We run contract-cutting depots and build our own equipment. We need a portal abrasive waterjet cutter with one cutting head and a height probe, so that large plate no longer goes to outside cutters. We will build 12 a year.

1. Cut anywhere within 6000 x 3500 mm. Take work up to 115 mm thick, and lift the head 200 mm.
2. Carry a head and valve of up to 10 kg, and travel at 15 m/min along both long axes.
3. Cut parts true to ±0.2 mm over a metre.
4. Support 800 kg/m² of plate over a water tank. Whatever the jet wears away must come out by hand, with no piece over 25 kg.
5. Run from our existing supplies: water at 4000 bar and 3.5 l/min, garnet up to 600 g/min, air at 6 bar, and 400 V three-phase. Pump, garnet store and control cabinet stand apart.
6. Keep spray and garnet off everything that slides or turns. People will step on the machine's sides: allow 1.5 kN under one foot.
7. Put a stop button at every corner. Our operator's panel, which has its own, stands at one front corner. A stop must also release the water pressure.
8. Fit a floor area of 8.5 x 5.7 m, hoses on the floor aside. The dry machine may weigh 8 t at most.
9. Aim for a build cost of 120,000 dollars, without pump, garnet store and cabinet.
10. Our workshop is a steel fabricator with a small machine room. Its mill takes pieces up to 1.6 m long, and its saw takes 6 m bars.

---

**What the needs mean in loads**

The long travel is the Y axis and the travel along the bridge is X, although lengths are counted x along the side beams and y along the bridge. I estimate the bridge at 1000 kg with its carriage, and the carriage with a 10 kg head at 92 kg. Stopping from 250 mm/s at 2 m/s² takes 16 mm and 2.0 kN on Y. The tank holds 6.6 x 3.83 x 0.58 m, or 14.7 t of water, and the plate adds up to 193 kN.

**Decisions**

1. **The plate lies still and a bridge crosses it.** A moving table would need about 12 m of floor, and we have 8.5. A cantilever arm from one side would save a beam, but 900 N on a 3.5 m arm of the bridge's tube bends it 0.8 mm. Held at both ends over 4945 mm, the same 250 x 250 x 8 tube bends 900 x 4945³ / (48 x 210,000 x 73.2 million) = 0.15 mm.

2. **The water never loads the guides.** The tank stands on 52 feet of its own, between two side beams on eight legs. Filling it or dropping a plate can't bend the rails. The frame is welded from S235 tube. A mineral-cast bed only 100 mm thick would weigh 7.35 x 4.5 x 0.1 x 2.4 = 7.9 t, nearly the whole allowance.

3. **Straight rails without a long mill.** Each beam is a 300 x 100 x 8 tube in two butt-welded halves, since 7.35 m won't fit the saw. Facing the beams would mean buying in long machining. Instead, each rail's seat is cast in epoxy on a welded pad, against a ground master set true by laser. The bridge's rails are seated in the same way. With 5 kN midway between legs, a beam bends down 5000 x 2250³ / (48 x 210,000 x 61.0 million) = 0.09 mm, and its twist lowers the bridge's end by about 0.15 more.

4. **On Y, the nut turns.** At 15 m/min a 40 mm lead needs 375 rpm. A turning 40 mm screw, 7.1 m long and held rigidly at both ends, whirls at 3.56 x 52 / 7.1² x 60 = 220 rpm. So the screw is keyed between two anchors and a servo turns the nut through a 3:1 belt. Without tension or rests it would sag 24 mm, even between rigid ends. Acetal rests carry it: one on the carriage, and two that wires draw along at half the bridge's speed. No span exceeds 3300.

5. **Both ends of the bridge are driven.** One drive would let the far end lag. Each 6.4 N m motor gives 6.4 x 3 x 2π / 0.04 x 0.85 = 2560 N, so the pair has 5.1 kN against the 2.0 kN needed, before friction. The drives limit peaks to twice that. A belt then pulls 670 N, and an anchor's column sees 5120 x 97 / 42,000 = 12 MPa from the thrust.

6. **On X, the screw turns.** The span is shorter, and an 80 mm lead needs only 188 rpm. Even with pinned ends, the longest span of 4.2 m whirls at 1.57 x 52 / 4.2² x 60 = 280 rpm. A 40 mm lead would need 375. The motor, belt and pulley sizes are those of Y, which saves cost and spares. Thrust is 1280 N against 184 N to accelerate the carriage.

7. **The head hangs on a braked screw.** A 400 W servo on a 5 mm lead gives 1440 N, while slide and head weigh 170 N. The brake is there because a ball screw can run back under that weight. The probe is a 250 mm air cylinder with a position sensor, and reaches 10 below the slats' tops.

8. **Drives sit behind covers, and the bridge inside bellows.** The Y rails and screws lie inside stainless covers. A steel arm leaves each beam through a slot and lifts a rubber lip as it passes. On the bridge, the carriage is a ring around the tube, with a bellows on each side. Bellows and ring end 120 above the slats, which leaves 5 over the thickest work, or 2 where the bellows sag onto their guide.

9. **The table is a stack of loose pieces.** The jet cuts what it crosses, so whatever is welded inside the tank, like the two end bulkheads, lies outside its reach. Between them, trestles, carriers, slats and wear plates lift out. A carrier is 100 deep below its slots and spans 1071. It sees about 90 MPa under full plate load. The heaviest piece is a trestle at 18 kg.

10. **Lines are kept apart.** The Y energy chain lies outside the far beam, with dividers between cables, hoses and the pressure line. A second chain lies behind the bridge. Only the control cable enters the bridge's box.

11. **A stop fails towards no pressure.** Air holds the dump valve shut; when the safety relay vents it, a spring opens the line to the drain. The jet's solenoid needs both a safety output and the head board's switch.

12. **Reamed pairs keep the jet square.** At the bridge's ends and from the X saddle to the head clamp, each pair is bolted, squared, reamed through together and marked. Reamed apart, their holes could hold the pair out of square.

**Making, at 12 machines a year**

- Frames, beams and bridge: sawn tube and laser-cut plate, welded and painted. No casting or press tool pays at this number.
- Covers and tank: mostly 304 sheet, laser-cut and folded.
- Table: laser-cut and sawn steel, galvanised.
- Nut housings, saddle and Z unit: 6061, mostly milled, all within 1.6 m. Screw anchors and X bearing blocks: milled S235.
- Nut spindles: turned C45 with ground seats.
- Bought: rails, ball screws, servos, bearings, belts, bellows, chains, valves, and the orifice and focusing tube.

**Assembly and service**

1. Bond the floor anchors, level the side frames on their jacks, and bolt in the cross members and ties.
2. Bolt on the beams, cast the seats, and fit rails, carriages and rests.
3. Pass the screws through. Shim each anchor until the screw lines up with its nut, then dowel it.
4. Fit the covers. Set the tank's feet to the surveyed floor, because they are hard to reach later, and lower the tank in. Lay the table.
5. Build the bridge on stands, square and ream its ends, then lower it onto the arms.
6. Fit the X drive, Z unit, head, probe, feeder and lines. Flush the pressure line and test the stops.

In service the bellows unzip, the covers unscrew, and one nipple greases each long-axis carriage.

**Check against the brief**

- Area 6000 x 3500, work 115 thick, lift 200: met, with 30 mm of overtravel at each end of both long axes. The 2 left under sagging bellows still needs a tolerance sum.
- Head of 10 kg and 15 m/min: met by the drives' thrust, and at 3 x 375 = 1125 rpm of the motors' 3000.
- ±0.2 mm over a metre: to be tested, once the screws have a lead grade, which the model lacks, and heat is reckoned in.
- 800 kg/m²: met, about 90 MPa in the carriers against S235's 235.
- Loose pieces under 25 kg: met, 18 kg.
- Supplies: met by the valves and fittings, rated 4140 bar, and by the feeder, 600 g/min. The water's flow isn't shown: the 0.36 orifice takes 3.3 to 3.8 l/min at discharge coefficients of 0.6 to 0.7, so it must be matched to the 3.5. The pressure hose needs its maker's rating for 4000 bar at R175, and is to be tested.
- Spray and garnet: to be tested.
- 1.5 kN foot: over the stringer the worst place is its free end, 1500 x 330 / 3470 = 143 MPa, which holds under 235. The covers' outer edge isn't shown: a foot on an arm's tip puts 1500 x 150 / 1270 = 177 MPa on its notch, and past the last arm up to 255. The arms must be thickened from 19 to 25, which brings 255 down to 191, or the stringer's help proven, and the edge tested.
- Stops: buttons at three corners and on the bridge, besides the panel's. Pressure release is to be tested.
- Floor area: met, 7.5 x 5.1 m of 8.5 x 5.7.
- Dry mass: estimated at 6.4 t, to be weighed.
- Cost: not costed, so the 120,000 dollars stay open until quotes are in. Cast seats, stock tube and one shared motor and belt size serve it.

Some weak spots remain, and the first is open. The far end plate stands 290 outside its arm's joint, which could see 1.45 kN m if the bridge's tube gave no help. Its screws keep it shut to 1270 N m, so the tube's help must be worked out before release, and the arm thickened if it is too little. The joint also needs gauging on the first machine. The travelling rests add wires and sheaves to look after. Reamed pairs are matched, so a spare bridge end comes without dowel holes in its end plate. After a belt or motor change, the drive must find its zero again on a buffer.

design.py (build123d, millimetres) builds the pieces and their assembly, and ends with product, the parts list, where each made piece names the folder of its shop programs. Its other words: bodies: what moves as one, the first standing still; joins: how the copies of a body hold; joints: a tree, each at 0 in the pose drawn; stops: copies that meet at the end of a range; couples: gears, screws, belts and cables; cables: drawn only; order: each copy with the way it comes from, and how far; show: about six seconds of the product at work; slings: cloth or cord fast to two bodies; bends: pressed aside as the other moves; carries: the load of its use; yearly: how many are made in a year; spec: the ratings, loads, sizes and flows of such a product; drives: what moves each axis; tools: tool points with their payload; unit: two parts of one bought reducer or screw; tolerances: datums, sizes and fits that matter, by piece. Part 1 of 6:

FILE: design.py
"""Portal abrasive waterjet cutter, 6000 x 3500, with one cutting head and a height probe.

The head lifts 200; 120 passes under the bridge, so that it takes work to 115 thick.


A name that ends in _U is a distance from the middle plane, on either side. On the bridge, x counts from the
bellows' middle; on the carriage, y counts from the jet; on the Z slide, z counts from the nozzle's tip."""

from collections import defaultdict
from math import asin, atan2, cos, degrees, hypot, pi, radians, sin, sqrt, tan

from build123d import *


PX, NX, PY, NY, UP, DOWN = (1, 0, 0), (-1, 0, 0), (0, 1, 0), (0, -1, 0), (0, 0, 1), (0, 0, -1)
NEAR, FAR = -1, 1


def grid(first, second):
    return [(a, b) for a in first for b in second]


def pair(half, middle=0):
    return (middle - half, middle + half)


def row(start, pitch, count):
    return [start + pitch * k for k in range(count)]


def around(diameter, angles):
    return [(diameter / 2 * cos(radians(a)), diameter / 2 * sin(radians(a))) for a in angles]


# ---- Stock and screws
T1_5, T2, T2_3, T2_7, T3, T3_4, T5, T6, T8, T10, T13, T16, T19, T25 = 1.52, 1.9, 2.28, 2.66, 3.04, 3.42, 4.76, 6.35, 7.94, 9.53, 12.7, 15.88, 19.05, 25.4
PITCH = {3: 0.5, 4: 0.7, 5: 0.8, 6: 1, 8: 1.25, 10: 1.5, 12: 1.75, 16: 2, 20: 2.5}
CLEAR = {3: 3.4, 4: 4.5, 5: 5.5, 6: 6.6, 8: 9, 10: 11, 12: 13.5, 16: 17.5}
CORNERS = (45, 135, 225, 315)
LEAD_IN, NIP = 0.5, 0.3  # a bearing stands NIP proud of its seat, so that its cover clamps it
SKIM = 2  # what the mill takes off a seat after welding
WASHERS = {8: (8.4, 16, 1.6), 12: (13, 24, 2.5)}

# ---- Base. Tubes are (width, height, wall, corner radius)
LEG_X, LEG_U, LEG = row(105, 2250, 4), 2135, (150, 200, 10, 15)
FLOOR_PLATE, FOOT, FOOT_Z = (270, 320), (250, 300), 35
JACKS, HOLD_DOWNS = grid(pair(100), pair(125)), grid(pair(100), [0])
HOLD_DOWN_LENGTH = 80  # bonded anchors, 125 deep in the concrete; only what stands above the floor is drawn
BEAM_BOTTOM = 440
LEG_Z = FOOT_Z + T19
LEG_HEIGHT = BEAM_BOTTOM - T19 - LEG_Z
CAP_LENGTH = 210
LONG_MEMBER, LONG_MEMBER_U, LONG_MEMBER_Z = (80, 140, 4, 8), 2189, 205
CROSS_MEMBER, CROSS_MEMBER_Z, CROSS_MEMBER_U = (100, 150, 4, 8), 235, 2230
CROSS_PLATE, CROSS_BOLTS = (190, 260), grid(pair(55), pair(107))
TIE, TIE_Z, TIE_PLATE, TIE_BOLTS = (60, 80, 3, 6), 150, (146, 100), grid(pair(52), pair(28))
TIE_U = LEG_U - LEG[1] / 2 - T13
PIPE_D, PIPE_X, PIPE_Z, PIPE_Y, PIPE_TEE_Y, PIPE_CLIPS_Y = 28, -66, 132, (-2120, 2200), -690, row(-1900, 1300, 4)
CLIP_PAD, PIPE_CLIP_TOP = (30, 50), CROSS_MEMBER_Z - CROSS_MEMBER[1] / 2 - T10 - PIPE_Z
CROSS_MEMBER_X = LEG_X[0] - LEG[0] / 2 - T13 - CROSS_MEMBER[0] / 2

# ---- Side beams
BEAM_LENGTH, BEAM_IN_U, BEAM_OUT_U = 7350, 1928, 2254
CORE, CORE_U = (100, 300, 8, 16), 1985
CORE_Z = BEAM_BOTTOM + T16 + CORE[1] / 2
CORE_FACE_U = CORE_U + CORE[0] / 2
CORE_HALF = BEAM_LENGTH / 2 - T13  # two halves, butt welded: the saw takes 6000
BEAM_BOLTS, BEAM_SETTING = grid(pair(70), (-25, 20)), 4  # each beam slides in slots to meet the bridge
HOOD_LENGTH, HOOD_ARM, HOOD_ARM_U = BEAM_LENGTH / 3, (T19, 60), (1940, 2240)
HOOD_ARMS_X, HOOD_SCREWS_U = row(-850, 850, 3), (2020, 2200)
STRINGER, STRINGER_U, STRINGER_LENGTH = (40, 40, 2, 4), 2110, 2380  # under the hoods, so that they bear a foot
HOOD_ARM_TOP = CORE_Z + CORE[1] / 2 + HOOD_ARM[1]
BEAM_TOP = HOOD_ARM_TOP + T3
SLOT_Z, SEAM = (535, 615), 1
HOOD_PATH = [(BEAM_OUT_U, SLOT_Z[1]), (BEAM_OUT_U, BEAM_TOP), (BEAM_IN_U, BEAM_TOP), (BEAM_IN_U, BEAM_TOP - 40)]
SEAM_STRAP = 60  # under each seam of the hoods: welded to one, and bedded in sealant against the next
STRAP_PATH = [(BEAM_OUT_U - T3, 645), (BEAM_OUT_U - T3, HOOD_ARM_TOP), (BEAM_IN_U + T3, HOOD_ARM_TOP), (BEAM_IN_U + T3, HOOD_PATH[-1][1])]
SKIRT_EDGE, SKIRT_IN_U, SKIRT_SCREWS_U = 35, 2045, (2110, 2210)
SKIRT_LENGTH = LEG_X[1] - LEG_X[0] + 2 * SKIRT_EDGE
SKIRT_PATH = [(SKIRT_IN_U, 0), (BEAM_OUT_U, 0), (BEAM_OUT_U, SLOT_Z[0] - BEAM_BOTTOM)]
TAIL_X, TAIL_SLOPE = 3 * SKIRT_LENGTH + SEAM, 11
TAIL_RUN = BEAM_LENGTH - TAIL_X
LIP_THICK, LIP_SQUEEZED, LIP_ROOT_Z, LIP_FREE, LIP_LIFT, LIP_LIFT_X = 3, 2.5, 617, 85, 54, (300, 900)
STRIP, NUT_STRIP, STRIP_Z, STRIP_SCREWS_X = (3, 25), (5, 25), 630, row(-1102.5, 245, 10)
CAP_SCREWS = grid(pair(25), pair(115))
SWITCH_GLANDS = [(2075, 470), (2105, 470)]
CAP_BUTTON, CAP_GLAND, BUTTON_HOLE, BUTTON_DEPTH = (2200, 770), (2200, 715), 22.3, 45  # a stop button at each corner but the operator panel's
CONDUIT, CONDUIT_LENGTH, CONDUIT_Z = (16, 1.5), 3180, CORE_Z - 76

# ---- Guides: rail width, height, hole pitch, screw, counterbore, its depth; block width, length, height, underside, hole pitch, screw, thread depth
RAIL_30, BLOCK_30 = (28, 26, 80, 8, 14, 12), (60, 97, 45, 6, 40, 8, 12)
RAIL_25, BLOCK_25 = (23, 22, 60, 6, 11, 9), (48, 84, 40, 5.5, 35, 6, 9)
RAIL_15, BLOCK_15 = (15, 15, 60, 4, 7.5, 5.3), (34, 61, 28, 4.3, 26, 4, 6)
# The mill is too short to face a beam: each rail's seat is cast in epoxy on a welded pad, against a ground master that is set true by laser
PAD_WIDTH, Y_PAD, X_PAD, BED, BED_SHOULDER = 40, 15, 12, 3, 2
POST, POST_EYE, BUFFER = (25, 85, 40), 69, (30, 30, 8, 16)  # buffer: diameter, height, stud, its length
OVERTRAVEL = 30  # from the end of the cutting area to the buffers; at 2 m/s2 an axis stops in 16

# ---- Y axis: a fixed screw and a turning nut on each side
BRIDGE_X, CUTTING_AREA = 2825, (6000, 3500)
BRIDGE_TRAVEL = pair(CUTTING_AREA[0] / 2 + OVERTRAVEL, 3685)
Y_RAIL_LENGTH, Y_RAILS_Z, Y_RAIL_U, Y_POST_Z = 3520, pair(110, CORE_Z), CORE_FACE_U + Y_PAD + BED, CORE_Z - 20
Y_RAILS = [(x, z) for start, z in zip((80, 130), Y_RAILS_Z) for x in row(start, Y_RAIL_LENGTH, 2)]  # their joints are staggered
Y_RAIL_HOLES = row(40, RAIL_30[2], 44)
Y_BLOCKS_X = pair(245)
Y_PLATE_X, Y_PLATE_Z = (-370, 300), (460, 752)
Y_BLOCK_U = Y_RAIL_U + BLOCK_30[2]
Y_PLATE_OUT_U = Y_BLOCK_U + T16  # the plate is milled down to T16 at the blocks
Y_PLATE_U, HOUSING_U = Y_PLATE_OUT_U - T19, Y_PLATE_OUT_U - SKIM
BLOCK_SEAT, FIXTURE_HOLES = (120, 84, 10), grid(pair(120), pair(120, CORE_Z))
SWITCH, SWITCH_EYE, SWITCH_GAP, SWITCH_Z, SWITCH_SCREWS = (40, 26, 12), 10, 2, CORE_Z - 50, grid([-10], pair(7))  # it looks at the passing plate from the side
SWITCH_POST = (50, Y_PLATE_U - SWITCH_GAP - SWITCH[2] - CORE_FACE_U, 25)
SWITCHES_X = [end + edge - s * (OVERTRAVEL - 5) - SWITCH_EYE for end, edge, s in zip(BRIDGE_TRAVEL, Y_PLATE_X, (-1, 1))]
BLOCK_30_SCREWS = grid(pair(BLOCK_30[4] / 2), pair(BLOCK_30[4] / 2))
Y_BLOCK_SCREWS = [(x + a, z + b) for x, z in grid(Y_BLOCKS_X, Y_RAILS_Z) for a, b in BLOCK_30_SCREWS]
ARM_Z, ARM_ROOT, ARM_TIP, ARM_CABLE_X = 553, 260, 200, 140
ARM_SCREWS_X, ARM_DOWELS_X = row(-175, 70, 6), (-140, 70)  # six M12 of 10.9, at 50 kN each, keep the joint shut to 1270 Nm
SCREW_D, SCREW_LEAD, JOURNAL = 40, 40, 30
NUT_BODY, NUT_LENGTH, NUT_FLANGE, NUT_FLATS, NUT_FLANGE_THICK, NUT_PILOT = 70, 75, 100, 75, 15, 5
NUT_SCREWS = around(85, (-45, -15, 15, 45, 135, 165, 195, 225))
BELT_PITCH, BELT_WIDTH, BELT_THICK, SMALL_TEETH, LARGE_TEETH, PULLEY_WIDTH, BELT_CENTRES = 5, 25, 2, 24, 72, 28, 137.2  # HTD 525-5M-25
SERVO, SERVO_LENGTH, SERVO_PILOT, SERVO_CIRCLE, SERVO_SHAFT, SERVO_SHAFT_LENGTH = 100, 156, 95, 115, 19, 55  # 2 kW, 100 frame
SERVO_PLUG, SERVO_FLANGE = (60.5, -118), 12
HOUSING_X, HOUSING_THICK, HOUSING_WIDTH, HOUSING_WEB, HOUSING_Z = -365, 45, 126, 15, (-198, -69, 72)
CABLE_NOTCH, CABLE_NOTCH_Z, NOTCH_COVER, PILOT_DEPTH, PULLEY_HOLE, SHOULDER = (34, 15), -77.5, (18, 14), 4, 54, 4
HOUSING_SCREWS, HOUSING_DOWELS = grid((11, 34), pair(58)), grid([22.5], pair(32))
Y_SCREW_U, Y_SCREW_Z, SHIELD_WIDTH = HOUSING_U + HOUSING_WIDTH / 2, 650, HOUSING_WIDTH - 2 * SKIM
B7011, B7206, B7201 = (55, 90, 18), (30, 62, 16), (12, 32, 10)
RING_SCREWS = around(105, range(0, 360, 60))
SPINDLE_FLANGE, SPINDLE_NECK, SPINDLE_BORE, HUB, HUB_LENGTH, PULLEY_SEAT = 14, 14, 42, 64, 18, 52
PULLEY_END = 2 * B7011[2] + HUB_LENGTH + PULLEY_WIDTH
SPINDLE_KEY, SPINDLE_KEY_Z = (10, 5, 25), 59
GUARD_X, GUARD_ARM_Z, GUARD_GAP = (130, 165, 270), pair(T25 / 2, ARM_Z - Y_SCREW_Z), 3  # it ends before, below and above the arm
BELT_HOOD_PATH = [(GUARD_X[2], GUARD_ARM_Z[1]), (GUARD_X[2], HOUSING_Z[2]), (HOUSING_THICK + 1, HOUSING_Z[2])]
KMK10, KMK6, KMK1 = (50, 70, 14), (30, 45, 9), (12, 22, 9)
ANCHORS_X, ANCHOR_BASE, ANCHOR_COLUMN, ANCHOR_WIDTH = (100, 7200), (140, 25), 60, 70
ANCHOR_SHIM, ANCHOR_HOLE = 2, 14  # the shim is ground, and the anchor shifted in its holes, until the screw lies in line with its nut; then it is dowelled
ANCHOR_U = CORE_FACE_U + T16 + ANCHOR_SHIM
ANCHOR_REACH = Y_SCREW_U - ANCHOR_U
ANCHOR_SCREWS, ANCHOR_DOWELS = grid(pair(54), pair(20)), grid(pair(54), [0])
KEY_8, KEYWAY_TOP = (8, 7, 40), JOURNAL / 2 + 3.3

# ---- Rests of the Y screws: one on the carriage, and two that travel at half its speed, so that no span is over 3300
REST_SPACING, REST_HOME, STEADY_X = 3970, 150, 170
RESTS_X = row(REST_HOME + (BRIDGE_X - BRIDGE_TRAVEL[0]) / 2, REST_SPACING, 2)
REST_THICK, REST_HALF, REST_WING, REST_BORE, REST_SCREWS_Z, REST_GREASE_Z = 25, 25, (20, 82), SCREW_D + 0.6, pair(34), -9
REST_REACH, REST_BLOCK_X = Y_SCREW_U - Y_PLATE_OUT_U, 85
REST_SLEEVE, SLEEVE_HOLE, SLEEVE_HEAD = 9, 8.9, (11, 1)  # a headed sleeve, pressed into the acetal
REST_PLATE = [(-15, 608), (15, 608), (125, 634), (125, 746), (50, 746), (-15, 691)]
REST_TIE, REST_TIE_Z, TIE_END, TIE_END_SCREWS_X, SHEAVE_X = (25, 25, 2, 4), 648, (50, 40, 25), pair(13), 100
WIRE_D, EYE_HEIGHT, EYE_SHANK, EYE_PAD, EYE_PAD_X, SHEAVE_HUB = 1.5, 10, 7, 25, 3650, 14
WIRES_U, WIRE_Z = (CORE_FACE_U + T8 + EYE_HEIGHT, Y_PLATE_U - EYE_HEIGHT), REST_TIE_Z + (TIE_END[2] + SHEAVE_HUB) / 2
SHEAVE_U, SHEAVE_RADIUS = sum(WIRES_U) / 2, (WIRES_U[1] - WIRES_U[0]) / 2

# ---- Greasing: one nipple on each carriage feeds its blocks and its screw
DISTRIBUTOR, DISTRIBUTOR_SCREWS, OUTLETS, GREASE_LINE, NIPPLE_THREAD = (60, 40, 20), pair(20), row(-16, 8, 5), 4, 5.5
Y_GREASE_AT, X_GREASE_AT, GREASE_HOLE, GREASE_WAY = (262, 600), (-100, 150), 14, 5

# ---- Bridge
BRACKET_U, BRACKET_TOP = 2345, 915
BRACKET = [(-375, 530), (270, 530), (415, BRACKET_TOP), (-250, BRACKET_TOP), (-380, 775)]
SADDLE_TOP, SADDLE_IN_U, SADDLE_REAR, SADDLE_CABLE_U = BRACKET_TOP + T19, 2100, 430, 2335
END_Y, END_TOP, END_HALF, FAR_END_FRONT = (-2325, 2620), 1425, 230, -490
GUSSET, GUSSET_X, KNEE, KNEE_X = (450, 110), -260, (270, 250), -150
BRIDGE_Z, BRIDGE_CORE, BRIDGE_FACE = 1195, (250, 250, 8, 16), -79
BRIDGE_CORE_X = BRIDGE_FACE + BRIDGE_CORE[0] / 2
BRIDGE_CORE_LENGTH = END_Y[1] - END_Y[0] - 2 * T19
FLANGE_SCREWS, FLANGE_DOWELS = grid(row(BRIDGE_CORE_X - 90, 60, 4), pair(97)), grid([BRIDGE_CORE_X], pair(97))
GUIDE_TUBE, VENT_D = (35, 35, 2, 4), 25
BELLOWS_OPENING, BELLOWS_CUFF, BELLOWS_MITRE, FRAME_OPENING = (354, 326), 36, 4, (374, 354)
PLEAT_FLANK, PLEATS = 52, {NEAR: 42, FAR: 54}  # at full travel the near one is drawn out to 91% of its fabric

# ---- X axis: a turning screw, with its motor inside the core
CARRIAGE_Y, CARRIAGE_TRAVEL = 560, CUTTING_AREA[1] / 2 + OVERTRAVEL
X_LEAD = 80
X_RAIL_LENGTH, X_RAILS_Z, X_RAIL_HOLES = 3820, pair(88), row(20, RAIL_25[2], 64)
X_BLOCKS_Y = pair(66)
X_BLOCK_SCREWS = [(y + a, z + b) for y, z in grid(X_BLOCKS_Y, X_RAILS_Z) for a, b in grid(pair(BLOCK_25[4] / 2), pair(BLOCK_25[4] / 2))]
X_RAIL_X = BRIDGE_FACE - X_PAD - BED
X_BLOCK_TOP = X_RAIL_X - BLOCK_25[2]
X_SCREW_X = BRIDGE_FACE - 51
X_MOTOR_X = X_SCREW_X + BELT_CENTRES
PILLOWS_Y, PILLOW, PILLOW_WING, PILLOW_BOSS = (-2020, 2585), (130, 44), 25, 76  # the bearings' outer faces
PILLOW_RISE = BRIDGE_FACE - T13 - X_SCREW_X
FLOAT = 1  # the near bearings slide so far each way, as the screw warms
PILLOW_SCREWS, PILLOW_HOLE, PILLOW_COVER_SCREWS = grid((11, 33), pair(54)), 12, grid(pair(28), pair(28))  # coarse holes: the blocks settle on the screw
X_STUB, X_PULLEY_Y = 25, END_Y[1] + T25 + 24
MOTOR_WINDOW = (X_MOTOR_X + 14, 144, 112)
MOTOR_PLATE, MOTOR_PLATE_SCREWS = (150, 164), grid(pair(55), pair(68))
BELT_COVER_X, BELT_COVER_HALF, BELT_COVER_DEPTH, BELT_COVER_RIM = (-200, 165), 115, 75, 25
BELT_COVER_PATH = [(0, -BELT_COVER_HALF - BELT_COVER_RIM), (0, -BELT_COVER_HALF), (BELT_COVER_DEPTH, -BELT_COVER_HALF),
                   (BELT_COVER_DEPTH, BELT_COVER_HALF), (0, BELT_COVER_HALF), (0, BELT_COVER_HALF + BELT_COVER_RIM)][::-1]
BELT_COVER_SCREWS, BELT_COVER_EXIT = grid((-170, 70), pair(BELT_COVER_HALF + 15)), (130, 52)

# ---- Carriage
X_SADDLE_HALF, X_SADDLE_HEIGHT, X_SADDLE_WING, X_SPINE, X_BOSS_X, X_BOSS_LENGTH = 110, 230, 12, 116, -88, 50
NUT_ROOM, NUT_ROOM_DEPTH, SPINE_POCKET, SPINE_POCKET_DEPTH = (190, 92, 10), 34, (140, 84, 12), 55
RING_FRONT, RING_IN, RING_HALF = -240, 220, 130
RING_OUT, RING_FACE = RING_IN + T19, RING_FRONT - T19
RING_MID, RING_LOW = RING_IN + T19 / 2, BELLOWS_OPENING[1] / 2 + PLEAT_FLANK  # the ring hangs no lower than the bellows
RING_DECKS_Z = (T19 / 2 - RING_LOW, RING_MID)
SPINE_SCREWS, SPINE_DOWELS = grid(pair(92), pair(35)), grid(pair(92), [0])
RING_SCREWS_Y, FRAME_ROW = pair(105), row(-180, 120, 4)
FRAME_SCREWS = grid((RING_FRONT - T19 / 2, RING_MID), FRAME_ROW) + grid(FRAME_ROW, RING_DECKS_Z)

# ---- Z unit
TIP_Z, TIP_LOW, Z_STROKE, Z_OVERTRAVEL = 1000, 865, 200, 2
Z_BODY_Z, Z_BODY_HALF, Z_SEAT, Z_SHOULDER = (1140, 1520), 75, 28, 2
Z_RAILS_Y, Z_RAIL_HOLES = pair(48), row(10, RAIL_15[2], 7)
Z_BODY_SCREWS, Z_BODY_DOWELS_Z = grid(pair(20), (1180, 1290, 1390)), (1160, 1410)
Z_BODY_MID = RING_FACE - Z_SEAT / 2
Z_COVER_SCREWS_Z, ROOF_SCREWS_Y, ROOF_DOWELS_Y = (1160, 1205, 1440, 1485), pair(25), pair(65)
SLIDE_BACK = RING_FACE - Z_SEAT - BLOCK_15[2]
SLIDE_THICK, SLIDE_Z, SLIDE_HALF, SLIDE_STEM = 20, (55, 280, 445), 67, 40
SLIDE_FRONT = SLIDE_BACK - SLIDE_THICK
Z_BLOCKS_Z = (313, 413)
Z_BLOCK_SCREWS = [(y + a, z + b) for y, z in grid(Z_RAILS_Y, Z_BLOCKS_Z) for a, b in grid(pair(BLOCK_15[4] / 2), pair(BLOCK_15[4] / 2))]
Z_NIPPLES = grid(Z_RAILS_Y, [z + 25.5 for z in Z_BLOCKS_Z])  # over the blocks' top ports
Z_SCREW_X, Z_SCREW_D, Z_LEAD, Z_SCREW_END = SLIDE_FRONT - 25, 16, 5, 1220
Z_NUT, Z_NUT_FLATS, Z_NUT_SCREWS = (28, 42, 48, 10), 40, around(38, CORNERS)  # body, length, flange, its thickness
NUT_BRACKET_Z, NUT_BRACKET_SCREWS = (375, 410), grid(pair(22), (383, 402))
LUG, LUG_Z, LUG_SCREWS_Y, BUMPER = (22, 30, 20), 285, pair(8), (15, 8, 4, 6)
HOUSING_FRONT, ROOF_THICK = -404, 20
Z_COVER_PATH = [(RING_FACE - 1, Z_BODY_HALF + T2), (HOUSING_FRONT, Z_BODY_HALF + T2), (HOUSING_FRONT, -Z_BODY_HALF - T2), (RING_FACE - 1, -Z_BODY_HALF - T2)]
HATCH, HATCH_WINDOW, HATCH_Z, HATCH_SCREWS, CLINCH_SHANK = (144, 186, 5), (124, 150, 8), 1420, grid(pair(55), pair(85)), 5.4  # for greasing
WIPER_SCREWS_Y, WIPER_THICK, WIPER_SQUEEZED, WIPER_GRIP = pair(51), 3, 2.5, 0.3
MOUNT_D, MOUNT_HEIGHT, MOUNT_SPIGOT, MOUNT_RECESS = 84, 80, 2.5, 3
MOUNT_Z = Z_BODY_Z[1] + ROOF_THICK
Z_SERVO, Z_SERVO_LENGTH, Z_SERVO_PILOT, Z_SERVO_SHAFT, Z_SERVO_SCREWS = 60, 135, 50, 14, around(70, CORNERS)  # 400 W, 60 frame
Z_STUB, COUPLING, COUPLING_Z = 10, (30, 35), MOUNT_Z + 31
KEY_HOLES = grid([10], pair(11.5, COUPLING_Z + COUPLING[1] / 2))  # in line with the coupling's two clamp screws
LOCK_HOLE_Z = 23.5  # in line with the locknut's locking screw

# ---- Cutting head
JET_X, RISER_X, RISER_TOP, FOOT_SCREWS_Y = -505, -464, 330, pair(25)
FOOT_DOWELS_Y, CLAMP_DOWELS_Y = pair(9), pair(20)  # they keep the jet square to the table
CLAMP_Z, CLAMP_HEIGHT, CLAMP_HALF, CLAMP_SLIT, CLAMP_SCREWS_Y, CLAMP_CAP = 178, 36, 30, 1, pair(20), 17
FOCUS_TUBE, NOZZLE_TUBE, NOZZLE_TUBE_Z = (7.62, 76.2, 1.02), 19.05, (106, 256)
HEAD_D, HEAD_Z, HEAD_THREAD, HEAD_NECK, CHAMBER, ORIFICE_Z, GARNET_Z, WEEP_D = 34, (46, 128), 16, 22, 13, 98, 88, 2
HEAD_FLATS, TUBE_FLATS, FLATS_LENGTH, TUBE_FLATS_Z = 30, 17, 20, 135  # for the spanners that tighten the orifice, to 35 Nm
NOZZLE_NUT_D, NOZZLE_NUT_Z, COLLET = 26, (30, 58), (8.1, 9.1, 37.5)  # collet: small end, large end, where its 8 degree cone begins
VALVE_Z, VALVE_INLET_Z, VALVE_AIR_Z = 240, 270, 345

# ---- Height probe
PROBE_X, PROBE_BOX, PROBE_Z, PROBE_WALL_Y, PROBE_STROKE, PROBE_TIP = -530, 140, (1240, 1595), 90, 250, 1100  # the foot reaches 10 below the slats
PROBE_BOX_Y = PROBE_WALL_Y + T19
PROBE_Y = PROBE_BOX_Y + PROBE_BOX / 2
PROBE_ARM_Z, PROBE_ARM_SCREWS_Z = (1250, 1400), row(1275, 50, 3)
PROBE_DECKS_Z, PROBE_DECK_SCREWS = (PROBE_Z[0] + T19 / 2, PROBE_Z[1] - T19 / 2), pair(45)
PROBE_COVER_PATH = [(PROBE_BOX / 2, -PROBE_BOX / 2), (PROBE_BOX / 2, PROBE_BOX / 2), (-PROBE_BOX / 2, PROBE_BOX / 2), (-PROBE_BOX / 2, -PROBE_BOX / 2)]
PROBE_FOOT, PROBE_PORTS, PROBE_PORTS_Z = (56, 130), [(30, -22), (30, 0), (30, 22)], (14, 315, 270)
PROBE_D, PROBE_BODY, PROBE_NOSE, PROBE_ROD_END = 30, 69.5 + PROBE_STROKE, 22, -50  # ISO 6432, bore 25; from the nose's shoulder

# ---- Mast, garnet feeder and head box
MAST_BASE_Z = BRIDGE_Z + RING_OUT
MAST_Z, MAST_X, MAST_LEAN, MAST_TOP, MAST_TUBE = MAST_BASE_Z + T10, 45, 23, 2125, (50, 50, 2.5, 5)
MAST_TOP_X = MAST_X + (MAST_TOP - MAST_Z) * tan(radians(MAST_LEAN))
MAST_BASE, MAST_SCREWS = (-120, 215, -128, 60), [(-105, -110), (-105, 40), (75, -110), (195, 40)]
TEE_PLATE = [(-25, 0), (25, 0), (25, 10), (90, 10), (90, 55), (35, 55), (15, 100), (-15, 100), (-35, 55), (-90, 55), (-90, 10), (-25, 10)]
ELBOW_Z, ELBOW_THICK, ELBOW_SCREWS = MAST_TOP + 40, 25.4, grid(pair(14), (-14, 14))[::3]
BOX_POST_Y, HEAD_BOX_X, HEAD_BOX_Z, HEAD_BOX = -40, -25, 1775, (150, 80, 200)
HEAD_BOX_SCREWS, HEAD_GLANDS_X = grid(pair(45), pair(82)), row(-48, 32, 4)
BOARD, BOARD_THICK, BOARD_HOLES, BOARD_Z, BOARD_BOSS, LID_SCREWS = (120, 90, 2), 1.6, grid(row(-55, 55, 3), pair(40)), 20, 12, grid(pair(68), pair(93))
ISLAND_Z, ISLAND_SCREWS = 1540, grid(pair(32), [0])
FEEDER, FEEDER_AT, FEEDER_SCREWS = (70, 70, 120), (155, -80), grid(pair(44), pair(24))
HOPPER_D, HOPPER_WALL, HOPPER_HEIGHT, HOPPER_CONE, HOPPER_LID, HOPPER_ROD = 70, 3, 210, 45, 20, 250
HOPPER_FLANGE, HOPPER_NECK, HOPPER_RODS, GASKET_THICK, GASKET_SQUEEZED = 96, 23, around(83, (0, 120, 240)), 2, 1.6
HOPPER_Z = MAST_Z + FEEDER[2]
HOPPER_INLET_Y, HOPPER_VENT_Y, DIP_TUBE, VENT_FILTER = 18, -18, (20, 80, 12.7), (40, 120, 15)  # diameter, length, bore
SHANK, BACKSHELL = 12, 30  # of couplings and sockets, M20 x 1.5

# ---- Tank
TANK_X, TANK_U, TANK_Z, RIM_U, SEGMENT, SEGMENTS = 20, 1920, (215, 865), 1990, 1100, 6
TANK_END_X = TANK_X + 2 * T3_4 + SEGMENTS * SEGMENT
TANK_FLOOR = TANK_Z[0] + T3_4
SEGMENT_PATH = [(0, TANK_Z[0]), (TANK_U, TANK_Z[0]), (TANK_U, TANK_Z[1] - T3_4), (RIM_U, TANK_Z[1] - T3_4)]
END_WALL_PATH = [(-30, TANK_Z[1] - T3_4), (0, TANK_Z[1] - T3_4), (0, TANK_Z[0])]
PORT_D, DRAIN_Z, OVERFLOW_Z = 60.3, 275, 800
BAY, BULKHEAD_TOP, WALER_Z = 1071, 740, 665
END_BAY = (SEGMENTS * SEGMENT - 6 * BAY) / 2
BAYS_X = row(TANK_X + T3_4 + END_BAY, BAY, 7)
BULKHEADS_X, TRESTLES_X = BAYS_X[::6], BAYS_X[1:-1]  # what is welded in lies outside the jet's reach; what the jet crosses lifts out
SILL, BED_SHIM = (120, 1795, 5), (40, 200)  # the table is levelled from above, by the shims under the trestles
TRESTLE_Z, TRESTLE_U, TRESTLE_BEAM, TRESTLE_POST = TANK_FLOOR + SILL[2] + T3, (1, 1912), 140, 200
RIB_U, RIB_TOP, RIB_GAP, COPE = 1800, 760, T5 + 1, 30
FLUSH_PORT, FLUSH_PORTS_X, FLUSH_PORT_Z = (55, 7, 34), pair(SEGMENT / 4), 285  # diameter, height, hole
BEARER, BEARERS_X, TANK_FEET_Y = (60, 100, 3, 6), row(BAYS_X[0], BAY / 2, 13), row(-1845, 1230, 4)
BEARER_BOTTOM = TANK_Z[0] - BEARER[1]
CARRIER_ROWS, CARRIER_STAGGER, CARRIER_Z, CARRIER_NOTCH = row(320, 640, 3), 15, (680, 820), 20
SLAT, SLAT_LENGTH, SLAT_TOP, SLAT_PITCH = (3, 80), 3810, 860, 51
SLAT_SLOT, SLOT_SHIFT = 3.5, 0.15  # every other row of carriers lies end for end, so that their shifted slots pinch the galvanised slats
SLATS_X = row((SLAT_PITCH - BAY) / 2, SLAT_PITCH, BAY // SLAT_PITCH)
WEAR_PLATE, WEAR_LEGS, WEAR_GAP, WEAR_LEAN = (633, 1053), 30, 2, 6  # their ends lap the sills, and a leg leans under each seam
WEAR_NOTCH, HAND_SLOT, HAND_SLOTS_Y = (55, 7), (110, 30), pair(WEAR_PLATE[1] / 2 - 30)
WEAR_PATH = [(WEAR_PLATE[0] / 2 + WEAR_LEAN, T2_7 * sin(atan2(WEAR_LEAN, WEAR_LEGS))), (WEAR_PLATE[0] / 2, WEAR_LEGS), (-WEAR_PLATE[0] / 2, WEAR_LEGS), (WEAR_LEAN - WEAR_PLATE[0] / 2, 0)]
HOLSTER_Y, HOLSTER_Z, HOLSTER = -1395, 610, (70, 130, 180)
HOLSTER_PATH = [(0, HOLSTER[1] / 2), (-HOLSTER[0], HOLSTER[1] / 2), (-HOLSTER[0], -HOLSTER[1] / 2), (0, -HOLSTER[1] / 2)]
TAP_AT, TAP_BORE = (-1600, 645), 20

# ---- Energy chains (outer width, link height, bend radius, pitch, straight length), trays and boxes
Y_CHAIN, X_CHAIN = (170, 60, 175, 91, 3140), (96, 50, 125, 67, 1850)
TRAY_U, TRAY_HALF, TRAY_Z, TRAY_LENGTH, TRAYS_X = 2470, 110, 180, 1900, (3350, 5250)
TRAY_PATH = [(-TRAY_HALF, 50), (-TRAY_HALF, -T2), (TRAY_HALF, -T2), (TRAY_HALF, 50)]
TRAY_ARM, TRAY_ARMS_X, TRAY_SCREWS_Y = (30, 30), (3500, 3970, 4050, 5100, 5400, 6650), pair(96)
PANEL_ARM_X, LINE_CLAMP_X, Y_CHAIN_X = TRAY_ARMS_X[:3]
TRAY_ARM_START = LONG_MEMBER_U + LONG_MEMBER[0] / 2
PANEL_PATH, PANEL_X = [(20, 0), (-30, 0), (-30, 165)][::-1], PANEL_ARM_X - 30
SOCKETS, LINE_CLAMP_HEIGHT = grid(row(-80, 40, 4), row(45, 47, 3)), 50
VALVE_ARM, DUMP_AT, DUMP_SCREWS_Y, DUMP_FLANGE = (60, 30), (3250, 2640, TRAY_Z - T2), pair(45), (50, 110, 10)  # the water comes in here, away from the sockets
DUMP_PORT_Z, DUMP_HALF, DUMP_OUTLET = 75, 20, 50
BRIDGE_BOX_X, BRIDGE_BOX = 30, (300, 210, 280)  # only the control cable enters it
BRIDGE_BOX_Y, BRIDGE_BOX_Z = BRACKET_U + T19, BRACKET_TOP - BRIDGE_BOX[2]
BRIDGE_BOX_SCREWS, BRIDGE_DOOR_SCREWS, SHELF_X = grid(pair(100, BRIDGE_BOX_X), (680, 870)), grid(pair(138), pair(128)), (195, 365)
SHELF_Z, CHAIN_END_X, CHAIN_END_SCREWS, RISE_X, CABLE_WINDOW = 615, 330, grid(pair(15), pair(60)), 240, (322, 2470, 184, 160)
ENTRY_THICK, ENTRY_RIM, CHAIN_WINDOW = 17, 12, (RISE_X + 10, TRAY_U, 70, 160)  # windows: middle, length, width
TERMINALS_AT, STOP_BUTTON_AT, BOX_INLET_X, BOX_OUTLET_Z = (30, 760), (-10, 800), 50, 850
CHAIN_TUBE, CHAIN_TUBE_X, CHAIN_TUBE_U, STOOL, STOOL_U = (120, 80, 6, 8), 330, 2290, (100, 50, 8, 16), 2230
CHAIN_TUBE_Z = SADDLE_TOP + STOOL[1] + CHAIN_TUBE[1] / 2
X_CHAIN_Z, X_CHAIN_Y = CHAIN_TUBE_Z + CHAIN_TUBE[1] / 2, 40
X_CHAIN_END_HEIGHT, CHAIN_END_THREAD, CABLE_SADDLE_HEIGHT = 20, 18, 38
X_CHAIN_TOP = X_CHAIN_Z + 2 * X_CHAIN[2] + X_CHAIN[1] + X_CHAIN_END_HEIGHT
STOOL_SCREWS_X, HOSE_CLIPS_Y, HOSE_X = pair(35), row(-150, 750, 4), 400
CHAIN_BRACKET_PATH = [(0, 0), (0, 50), (140, 50)][::-1]
CHAIN_BRACKET_Z, CHAIN_BRACKET_SCREWS = X_CHAIN_TOP + T5 - 50, grid(pair(25), [18])
X_CHAIN_SCREWS_X, X_CHAIN_END_Y, CABLE_SADDLES_Y, CABLE_SADDLE_SCREWS = pair(25), 20, row(700, 700, 3), pair(47)

# ---- Lines: each has a lane across the Y chain (y) and a lane along the bridge (x)
CHAIN_LANES = {"control": 2402, "earth": 2413, "far motor": 2425, "near motor": 2440, "z motor": 2454, "x motor": 2468, "air": 2489, "garnet": 2506, "water": 2534}
CHAIN_DIVIDERS = (2479, 2521)  # cables, hoses and the pressure line each have a compartment
LANES = {"far motor": 250, "x motor": 250, "near motor": 284, "garnet": 303, "z motor": 321, "earth": 333, "control": 346, "air": 360, "water": HOSE_X}
DIAMETERS = {"air": 8, "control": 10, "earth": 6, "far motor": 12, "near motor": 12, "z motor": 10, "garnet": 19, "water": 14, "x motor": 12}

# ---- Earth studs
EARTH_LUG = 8  # the lugs lie so high on a stud, and reach so far from it
PANEL_EARTH, FRAME_EARTH, TANK_EARTH = (PANEL_ARM_X, TRAY_U, TRAY_Z + T5), (3450, TRAY_ARM_START, 255), (BEARERS_X[6] + BEARER[0] / 2, 1870, BEARER_BOTTOM + BEARER[1] / 2)
BRIDGE_EARTH, CARRIAGE_EARTH = (LANES["earth"], 2330, SADDLE_TOP), (130, 35, MAST_Z)

# ---- Work on the slats: length, width, thickness, middle
WHITE_SHEET, GREY_SHEET = (1250, 3400, 3, (760, 0)), (1250, 1800, 2, (2075, -900))


# ================================================================ Features

def outline(plane, corners, radius=0):
    with BuildSketch(plane) as sketch:
        Polygon(*corners, align=None)
        if radius:
            fillet(sketch.vertices(), radius)
    return sketch.sketch


def rounded(plane, width, height, radius, at=(0, 0)):
    with BuildSketch(plane) as sketch:
        with Locations(at):
            RectangleRounded(width, height, radius)
    return sketch.sketch


def slots(plane, length, width, spots, angle=0):
    with BuildSketch(plane) as sketch:
        with Locations(*spots):
            SlotOverall(length, width, rotation=angle)
    return sketch.sketch


def box_section(plane, tube):
    width, height, wall, radius = tube
    with BuildSketch(plane) as sketch:
        RectangleRounded(width, height, radius)
        RectangleRounded(width - 2 * wall, height - 2 * wall, radius - wall, mode=Mode.SUBTRACT)
    return sketch.sketch


def folded(plane, path, thick):
    """The section of a folded sheet: the metal lies left of path, and each bend's inside radius is one thickness."""
    points = [Vector(*p) for p in path]
    ways = [(b - a).normalized() for a, b in zip(points, points[1:])]
    lefts = [Vector(-w.Y, w.X) for w in ways]
    shifts = [lefts[0], *((a + b) / (1 + a.dot(b)) for a, b in zip(lefts, lefts[1:])), lefts[-1]]
    others = [p + s * thick for p, s in zip(points, shifts)]
    with BuildSketch(plane) as sketch:
        Polygon(*[(p.X, p.Y) for p in points + others[::-1]], align=None)
        for k in range(1, len(points) - 1):
            outer, inner = (points[k], others[k]) if ways[k - 1].cross(ways[k]).Z > 0 else (others[k], points[k])
            for corner, radius in ((outer, 2 * thick), (inner, thick)):
                fillet(sketch.vertices().sort_by_distance(corner)[0], radius)
    return sketch.sketch


def slab(sketch, thick, mode=Mode.ADD):
    """Extrudes a sketch evenly to both sides."""
    extrude(sketch, amount=thick / 2, both=True, mode=mode)


def turned(profile, mode=Mode.ADD):
    """Revolves (radius, z) points about z."""
    revolve(outline(Plane.XZ, profile), Axis.Z, mode=mode)


def block(x, y, z, mode=Mode.ADD):
    with Locations((min(x), min(y), min(z))):
        Box(abs(x[1] - x[0]), abs(y[1] - y[0]), abs(z[1] - z[0]), align=Align.MIN, mode=mode)


def rods(d, points, way, length, mode=Mode.ADD):
    with Locations(*[Plane(p, z_dir=way) for p in points]):
        Cylinder(d / 2, length, align=(Align.CENTER, Align.CENTER, Align.MIN), mode=mode)


def holes(d, points, way, depth):
    rods(d, points, way, depth, Mode.SUBTRACT)


def pierce(plane, d, spots):
    """Holes right through, square to the plane."""
    with Locations(plane), Locations(*spots):
        Hole(d / 2)


def tapped(size, points, way, depth):
    """Blind threads, drilled three pitches deeper."""
    holes(size, points, way, depth)
    holes(round(size - PITCH[size] + 0.01, 1), points, way, depth + 3 * PITCH[size])


def reamed(d, points, way, depth):
    """Blind dowel holes, which end in the drill's point."""
    holes(d, points, way, depth)
    with Locations(*[Plane(p, z_dir=way).offset(depth) for p in points]):
        Cone(d / 2 - 0.1, 0, 0.3 * (d - 0.2), align=(Align.CENTER, Align.CENTER, Align.MIN), mode=Mode.SUBTRACT)


def seat(d, point, way, depth):
    """A bored seat with its lead-in."""
    holes(d, [point], way, depth)
    with Locations(Plane(point, z_dir=way)):
        Cone(d / 2 + LEAD_IN, d / 2, LEAD_IN, align=(Align.CENTER, Align.CENTER, Align.MIN), mode=Mode.SUBTRACT)


def hexagon(flats, z, height, mode=Mode.ADD):
    with BuildSketch(Plane.XY.offset(z)) as sketch:
        RegularPolygon(flats / 2, 6, major_radius=False)
    extrude(sketch.sketch, amount=height, mode=mode)


def tube_along(plane, tube, length):
    with BuildPart() as part:
        slab(box_section(plane, tube), length)
    return part.part


def flat(plane, corners, thick, radius=0):
    with BuildPart() as part:
        slab(outline(plane, corners, radius), thick)
    return part.part


def corners_of(first, second):
    return [(first[0], second[0]), (first[1], second[0]), (first[1], second[1]), (first[0], second[1])]


# ================================================================ Base

def make_floor_plate():
    with BuildPart() as part:
        extrude(rounded(Plane.XY, *FLOOR_PLATE, 10), amount=T16)
        pierce(Plane.XY, CLEAR[16], HOLD_DOWNS)
    return part.part


def make_foot_plate():
    with BuildPart() as part:
        extrude(rounded(Plane.XY, *FOOT, 10), amount=T19)
        pierce(Plane.XY, 20, JACKS)
        pierce(Plane.XY, CLEAR[16], HOLD_DOWNS + [(0, 0)])  # the middle hole vents and drains the leg
    return part.part


def make_corner_leg():
    with BuildPart() as part:
        extrude(box_section(Plane.XY, LEG), amount=LEG_HEIGHT)
        holes(10, [(-LEG[0] / 2, y, CROSS_MEMBER_Z - LEG_Z + z) for y, z in CROSS_BOLTS], PX, LEG[2])
    return part.part


def make_middle_leg():
    with BuildPart() as part:
        extrude(box_section(Plane.XY, LEG), amount=LEG_HEIGHT)
        holes(10, [(x, -LEG[1] / 2, TIE_Z - LEG_Z + z) for x, z in TIE_BOLTS], PY, LEG[2])
    return part.part


def make_leg_cap():
    inner, outer = CORE_U - CORE[0] / 2 - LEG_U, LEG[1] / 2 + 8
    with BuildPart() as part:
        extrude(rounded(Plane.XY, CAP_LENGTH, outer - inner, 10, (0, (outer + inner) / 2)), amount=-T19)
        slab(slots(Plane.XY, CLEAR[12] + 2 * BEAM_SETTING, CLEAR[12], [(x, CORE_U - LEG_U + y) for x, y in BEAM_BOLTS], 90), 2 * T19, Mode.SUBTRACT)
        pierce(Plane.XY, 6, grid(row(-2 * SKIRT_EDGE, 2 * SKIRT_EDGE, 3), [u - LEG_U for u in SKIRT_SCREWS_U]))
    return part.part


def make_long_member():
    with BuildPart() as part:
        slab(box_section(Plane.YZ, LONG_MEMBER), LEG_X[1] - LEG_X[0] - LEG[0])
        holes(7, [(0, 0, -LONG_MEMBER[1] / 2)], UP, LONG_MEMBER[2])  # vent
    return part.part


def make_cross_member():
    with BuildPart() as part:
        slab(box_section(Plane.XZ, CROSS_MEMBER), 2 * CROSS_MEMBER_U)
        holes(CLEAR[8], [(PIPE_X - CROSS_MEMBER_X, y, -CROSS_MEMBER[1] / 2) for y in PIPE_CLIPS_Y], UP, CROSS_MEMBER[2])
    return part.part


def make_clip_pad():
    with BuildPart() as part:
        extrude(rounded(Plane.XY, *CLIP_PAD, 5), amount=T10)
        pierce(Plane.XY, 8, [(0, 0)])
    return part.part


def make_member_cap():
    with BuildPart() as part:
        slab(rounded(Plane.XZ, CROSS_MEMBER[0] - 4, CROSS_MEMBER[1] - 4, 6), T5)
    return part.part


def make_cross_plate():
    with BuildPart() as part:
        slab(rounded(Plane.YZ, *CROSS_PLATE, 10), T13)
        pierce(Plane.YZ, CLEAR[10], CROSS_BOLTS)
    return part.part


def make_tie():
    return tube_along(Plane.XZ, TIE, 2 * TIE_U)


def make_tie_plate():
    with BuildPart() as part:
        slab(rounded(Plane.XZ, *TIE_PLATE, 10), T13)
        pierce(Plane.XZ, CLEAR[10], TIE_BOLTS + [(0, 0)])
    return part.part


def make_wash_pipe():
    with BuildPart() as part:
        rods(PIPE_D, [(0, PIPE_Y[0], 0)], PY, PIPE_Y[1] - PIPE_Y[0])
        pierce(Plane.XZ, PIPE_D - 3, [(0, 0)])
        holes(10, [(-PIPE_D / 2, PIPE_TEE_Y, 0)], PX, PIPE_D / 2)
    return part.part


# ================================================================ Side beams, drawn for the far side

def make_beam_core():
    return tube_along(Plane.YZ, CORE, CORE_HALF)


def make_core_end():
    with BuildPart() as part:
        slab(rounded(Plane.YZ, CORE[0], CORE[1], CORE[3]), T13)
        pierce(Plane.YZ, 8, CAP_SCREWS)
        pierce(Plane.YZ, 30, [(0, 0)])
    return part.part


def make_beam_pad():
    with BuildPart() as part:
        extrude(rounded(Plane.XY, CAP_LENGTH - 10, CORE[0] - 10, 5), amount=T16)
        pierce(Plane.XY, 12, BEAM_BOLTS)
    return part.part


def rail_pad(length, thick, places, size):
    with BuildPart() as part:
        block((0, length), pair(PAD_WIDTH / 2), (0, thick))
        pierce(Plane.XY, size, grid(places, [0]))
    return part.part


def make_y_rail_pad():
    return rail_pad(Y_RAIL_LENGTH, Y_PAD, Y_RAIL_HOLES, RAIL_30[3])


def make_x_rail_pad():
    return rail_pad(X_RAIL_LENGTH, X_PAD, X_RAIL_HOLES, RAIL_25[3])


def make_conduit():
    with BuildPart() as part:
        rods(CONDUIT[0], [(-CONDUIT_LENGTH / 2, 0, 0)], PX, CONDUIT_LENGTH)
        pierce(Plane.YZ, CONDUIT[0] - 2 * CONDUIT[1], [(0, 0)])
    return part.part


def make_hood_arm():
    with BuildPart() as part:
        block(pair(HOOD_ARM[0] / 2), [u - CORE_U for u in HOOD_ARM_U], (-HOOD_ARM[1], 0))
        block(pair(HOOD_ARM[0] / 2), pair(STRINGER[0] / 2 + 0.5, STRINGER_U - CORE_U), (-STRINGER[1], 0), Mode.SUBTRACT)
        tapped(6, [(0, u - CORE_U, 0) for u in HOOD_SCREWS_U], DOWN, 12)
    return part.part


def make_hood_stringer():
    return tube_along(Plane.YZ, STRINGER, STRINGER_LENGTH)


def make_stop_post():
    """Stands along y from the beam's face, with the buffer's thread on z = 0."""
    with BuildPart() as part:
        block(pair(POST[0] / 2), (0, POST[1]), pair(POST[2] / 2))
        pierce(Plane.YZ, BUFFER[2], [(POST_EYE, 0)])
    return part.part


def make_switch_post():
    length, reach, height = SWITCH_POST
    with BuildPart() as part:
        block(pair(length / 2), (-reach, 0), pair(height / 2))
        tapped(3, [(x, -reach, z) for x, z in SWITCH_SCREWS], PY, 8)
    return part.part


def make_anchor_pad():
    with BuildPart() as part:
        slab(rounded(Plane.XZ, ANCHOR_BASE[0] + 10, ANCHOR_WIDTH + 10, 5), T16)
        pierce(Plane.XZ, 12, ANCHOR_SCREWS)
        pierce(Plane.XZ, 8, ANCHOR_DOWELS)
    return part.part


def make_anchor_shim(thick=ANCHOR_SHIM):
    with BuildPart() as part:
        slab(rounded(Plane.XZ, ANCHOR_BASE[0], ANCHOR_WIDTH, 3), thick)
        pierce(Plane.XZ, ANCHOR_HOLE, ANCHOR_SCREWS)
        pierce(Plane.XZ, 10, ANCHOR_DOWELS)
    return part.part


def make_screw_anchor():
    base, column, top, root = ANCHOR_BASE[0] / 2, ANCHOR_COLUMN / 2, ANCHOR_REACH + ANCHOR_WIDTH / 2, ANCHOR_BASE[1]
    with BuildPart() as part:
        with BuildSketch() as side:
            Polygon((-base, 0), (base, 0), (base, root), (column, root), (column, top), (-column, top), (-column, root), (-base, root), align=None)
            fillet([v for v in side.vertices() if abs(v.X) == column and v.Y == root], 10)
        extrude(amount=ANCHOR_WIDTH / 2, both=True)
        pierce(Plane.XZ, ANCHOR_HOLE, ANCHOR_SCREWS)
        pierce(Plane.XZ, 8, ANCHOR_DOWELS)
        seat(JOURNAL, (column, ANCHOR_REACH, 0), NX, ANCHOR_COLUMN)
        block(pair(column), (ANCHOR_REACH, ANCHOR_REACH + KEYWAY_TOP), pair(KEY_8[0] / 2), Mode.SUBTRACT)  # keyway to DIN 6885
    return part.part


def make_hood():
    with BuildPart() as part:
        slab(folded(Plane.YZ, HOOD_PATH, T3), HOOD_LENGTH - SEAM)
        holes(CLEAR[6], [(x, u, BEAM_TOP) for x, u in grid(HOOD_ARMS_X, HOOD_SCREWS_U)], DOWN, T3)
        holes(CLEAR[5], [(x, BEAM_OUT_U, STRIP_Z) for x in STRIP_SCREWS_X], NY, T3)
    return part.part

def make_seam_strap():
    with BuildPart() as part:
        slab(folded(Plane.YZ, STRAP_PATH, T1_5), SEAM_STRAP)
    return part.part


def strip(section, length, hole):
    with BuildPart() as part:
        block(pair(length / 2), pair(section[0] / 2), pair(section[1] / 2))
        pierce(Plane.XZ, hole, grid(STRIP_SCREWS_X, [0]))
    return part.part


def make_lip_strip():
    return strip(STRIP, HOOD_LENGTH - SEAM, CLEAR[5])


def make_nut_strip():
    return strip(NUT_STRIP, HOOD_LENGTH - SEAM_STRAP - 10, 5)  # inside the hood's edge, clear of the seam straps


def make_lower_cover():
    with BuildPart() as part:
        slab(folded(Plane.YZ, SKIRT_PATH, T2), SKIRT_LENGTH - SEAM)
        pierce(Plane.XY, CLEAR[6], grid(pair(SKIRT_LENGTH / 2 - SKIRT_EDGE), SKIRT_SCREWS_U))
    return part.part


def tail_tray(side):
    """Its floor lies along x and is set at the tail's slope; the cheek is cut level on top and plumb in front."""
    c, s, height = cos(radians(TAIL_SLOPE)), sin(radians(TAIL_SLOPE)), SKIRT_PATH[2][1]
    cheek = [(0, 0), (TAIL_RUN, TAIL_RUN * s / c), (TAIL_RUN, height), (-2 * T2 * s, height), (-2 * T2 * s, 2 * T2 * c)]
    with BuildPart() as part:
        extrude(folded(Plane.YZ, SKIRT_PATH, T2), amount=TAIL_RUN / c, dir=PX)
        slab(outline(Plane.XZ, [(x * c + z * s, z * c - x * s) for x, z in cheek]), 3 * BEAM_OUT_U, Mode.INTERSECT)
        if side == NEAR:
            mirror(about=Plane.XZ, mode=Mode.REPLACE)
    return part.part


def make_near_tail_tray():
    return tail_tray(NEAR)


def make_far_tail_tray():
    return tail_tray(FAR)


def beam_cap(corners, glands=(CAP_GLAND,), button=CAP_BUTTON):
    with BuildPart() as part:
        slab(outline(Plane.YZ, corners, 3), T3)
        pierce(Plane.YZ, CLEAR[8], [(CORE_U + y, CORE_Z + z) for y, z in CAP_SCREWS])
        pierce(Plane.YZ, 16.5, glands)
        if button:
            pierce(Plane.YZ, BUTTON_HOLE, [button])
    return part.part


def make_front_cap():
    return beam_cap(corners_of((BEAM_IN_U, BEAM_OUT_U), (BEAM_BOTTOM, BEAM_TOP)))


def make_gland_cap():
    return beam_cap(corners_of((BEAM_IN_U, BEAM_OUT_U), (BEAM_BOTTOM, BEAM_TOP)), SWITCH_GLANDS, None)


def make_tail_cap():
    low, step = CORE_Z - CORE[1] / 2, round(BEAM_BOTTOM + TAIL_RUN * tan(radians(TAIL_SLOPE))) - 4
    return beam_cap([(BEAM_IN_U, low), (CORE_FACE_U, low), (CORE_FACE_U, step), (BEAM_OUT_U, step), (BEAM_OUT_U, BEAM_TOP), (BEAM_IN_U, BEAM_TOP)])


# ================================================================ Y carriages

HOUSING_SEAT_X = HOUSING_X + HOUSING_THICK + 1


def carriage_plate(side):
    """The seats of the blocks, inside, and of the nut's housing, outside, are milled after the arm is welded on."""
    with BuildPart() as part:
        slab(outline(Plane.XZ, corners_of(Y_PLATE_X, Y_PLATE_Z), 6), T19)
        for spot in grid(Y_BLOCKS_X, Y_RAILS_Z):
            slab(rounded(Plane.XZ.offset(side * T19 / 2), *BLOCK_SEAT, spot), 2 * (T19 - T16), Mode.SUBTRACT)
        block((Y_PLATE_X[0], HOUSING_SEAT_X), pair(SKIM, side * T19 / 2), Y_PLATE_Z, Mode.SUBTRACT)
        pierce(Plane.XZ, CLEAR[8], Y_BLOCK_SCREWS + FIXTURE_HOLES + [Y_GREASE_AT] + [(HOUSING_X + x, Y_SCREW_Z + z) for x, z in HOUSING_SCREWS])
        pierce(Plane.XZ, 6, [(HOUSING_X + x, Y_SCREW_Z + z) for x, z in HOUSING_DOWELS])
        pierce(Plane.XZ, 6, [(STEADY_X, Y_SCREW_Z + z) for z in REST_SCREWS_Z] + [(0, WIRE_Z)])  # M6
        pierce(Plane.XZ, 5, [(Y_GREASE_AT[0] + x, Y_GREASE_AT[1]) for x in DISTRIBUTOR_SCREWS])
        pierce(Plane.XZ, GREASE_HOLE, [(STEADY_X, Y_SCREW_Z + REST_GREASE_Z)])
    return part.part


def make_y_carriage_plate():
    return carriage_plate(NEAR)


def make_far_carriage_plate():
    return carriage_plate(FAR)


def make_carriage_arm(stock=0):
    """Its slanted edges plough the lip aside; the motor's cable lies in the slot and turns in the window. The outer edge is milled after welding."""
    reach = BRACKET_U - Y_PLATE_OUT_U
    with BuildPart() as part:
        slab(outline(Plane.XY, [(-ARM_ROOT, 0), (ARM_ROOT, 0), (ARM_TIP, reach), (-ARM_TIP, reach)]), T25)
        if stock:
            block(pair(ARM_TIP), (reach, reach + stock), pair(T25 / 2))
        slab(rounded(Plane.XY, 150, 80, 13, (ARM_CABLE_X - 62, 135)), T25, Mode.SUBTRACT)
        block(pair(13, ARM_CABLE_X), (135, reach + stock), pair(T25 / 2), Mode.SUBTRACT)
        tapped(12, [(x, reach, 0) for x in ARM_SCREWS_X], NY, 29)
        reamed(8, [(x, reach, 0) for x in ARM_DOWELS_X], NY, 16)
    return part.part


def make_nut_housing():
    """Around the screw's axis, from its front face back. The motor slides in slots to tension the belt."""
    half, web, (bottom, step, top) = HOUSING_WIDTH / 2, HOUSING_THICK - HOUSING_WEB, HOUSING_Z
    with BuildPart() as part:
        block((0, HOUSING_THICK), pair(half), (bottom, top))
        block((0, web), pair(half), (bottom, step), Mode.SUBTRACT)
        seat(B7011[1], (0, 0, 0), PX, 2 * B7011[2] - NIP)
        pierce(Plane.YZ, B7011[1] - 2 * SHOULDER, [(0, 0)])
        tapped(5, [(0, y, z) for y, z in RING_SCREWS], PX, 11)
        extrude(slots(Plane.YZ.offset(web), SERVO_PILOT + 5, SERVO_PILOT + 0.1, [(0, -BELT_CENTRES)], 90), amount=PILOT_DEPTH, mode=Mode.SUBTRACT)
        pierce(Plane.YZ, PULLEY_HOLE, [(0, -BELT_CENTRES)])
        slab(slots(Plane.YZ, 14, CLEAR[8], [(y, z - BELT_CENTRES) for y, z in around(SERVO_CIRCLE, CORNERS)], 90), 2 * HOUSING_THICK, Mode.SUBTRACT)
        slab(slots(Plane.YZ, *CABLE_NOTCH, grid(pair(half), [CABLE_NOTCH_Z])), 2 * HOUSING_THICK, Mode.SUBTRACT)
        for y, way in ((half, NY), (-half, PY)):
            tapped(8, [(x, y, z) for x, z in HOUSING_SCREWS], way, 20)
            reamed(6, [(x, y, z) for x, z in HOUSING_DOWELS], way, 11)
    return part.part


def make_belt_guard():
    """On the housing's outer side, between the belt and the lip. With hood and baffle it boxes the belt in."""
    (slot, short, long), (bottom, _, top), (under, over) = GUARD_X, HOUSING_Z, (GUARD_ARM_Z[0] - GUARD_GAP, GUARD_ARM_Z[1] + GUARD_GAP)
    with BuildPart() as part:
        slab(outline(Plane.XZ, [(0, bottom), (short, bottom), (short, under), (slot, under), (slot, over), (long, over), (long, top), (0, top)], 5), T2)
        pierce(Plane.XZ, CLEAR[8], HOUSING_SCREWS[1:3])
    return part.part


def make_belt_hood():
    """Over the pulley and down to the arm. Screw and cable pass further from the belt than a finger reaches."""
    with BuildPart() as part:
        slab(folded(Plane.XZ, BELT_HOOD_PATH, T3), SHIELD_WIDTH)
        pierce(Plane.YZ, SCREW_D + 2 * GUARD_GAP, [(0, 0)])
        for y in pair(HOUSING_WIDTH / 2):
            slab(rounded(Plane.YZ.offset(GUARD_X[2]), 40, 40, 4, (y, GUARD_ARM_Z[1])), 2 * T3, Mode.SUBTRACT)
    return part.part


def make_belt_baffle():
    return flat(Plane.YZ, corners_of(pair(SHIELD_WIDTH / 2), (HOUSING_Z[0], GUARD_ARM_Z[0])), T3)


def make_notch_cover():
    """Shuts the housing's inner cable notch, which lies idle."""
    return flat(Plane.YZ, corners_of(pair(NOTCH_COVER[0] / 2), pair(NOTCH_COVER[1] / 2)), T3)


def make_bearing_ring():
    with BuildPart() as part:
        rods(120, [(0, 0, 0)], UP, T6)
        pierce(Plane.XY, B7011[1] - 2 * SHOULDER, [(0, 0)])
        pierce(Plane.XY, CLEAR[5], RING_SCREWS)
    return part.part


SPINDLE_FACE, SPINDLE_END = -SPINDLE_NECK - SPINDLE_FLANGE, PULLEY_END + KMK10[2] + 2
SPINDLE_OUTSIDE = [(KMK10[0] / 2 - 1, SPINDLE_END), (KMK10[0] / 2, SPINDLE_END - 1), (KMK10[0] / 2, PULLEY_END - 4), (PULLEY_SEAT / 2 - LEAD_IN, PULLEY_END - 4),
                   (PULLEY_SEAT / 2, PULLEY_END - 4 - LEAD_IN), (PULLEY_SEAT / 2, 2 * B7011[2] - 1), (B7011[0] / 2 - LEAD_IN, 2 * B7011[2] - 1),
                   (B7011[0] / 2, 2 * B7011[2] - 1 - LEAD_IN), (B7011[0] / 2, 0), (HUB / 2, 0), (HUB / 2, -SPINDLE_NECK), (NUT_FLANGE / 2, -SPINDLE_NECK)]
SPINDLE_INSIDE = [(NUT_BODY / 2 + LEAD_IN, SPINDLE_FACE), (NUT_BODY / 2, SPINDLE_FACE + LEAD_IN), (NUT_BODY / 2, SPINDLE_FACE + NUT_PILOT + 1), (SPINDLE_BORE / 2, SPINDLE_FACE + NUT_PILOT + 1)]


def make_nut_spindle():
    """z = 0 is the bearings' shoulder. Seats 55 k5 and 52 h6 are ground; thread M50 x 1.5, pilot 70 H7."""
    with BuildPart() as part:
        turned(SPINDLE_OUTSIDE + [(NUT_FLANGE / 2, SPINDLE_FACE)] + SPINDLE_INSIDE + [(SPINDLE_BORE / 2, SPINDLE_END)])
        holes(8, [(x, y, SPINDLE_FACE) for x, y in NUT_SCREWS], UP, SPINDLE_FLANGE)
        extrude(slots(Plane.YZ.offset(PULLEY_SEAT / 2 - SPINDLE_KEY[1] / 2), SPINDLE_KEY[2], SPINDLE_KEY[0], [(0, SPINDLE_KEY_Z)], 90), amount=SPINDLE_KEY[1], mode=Mode.SUBTRACT)
    return part.part
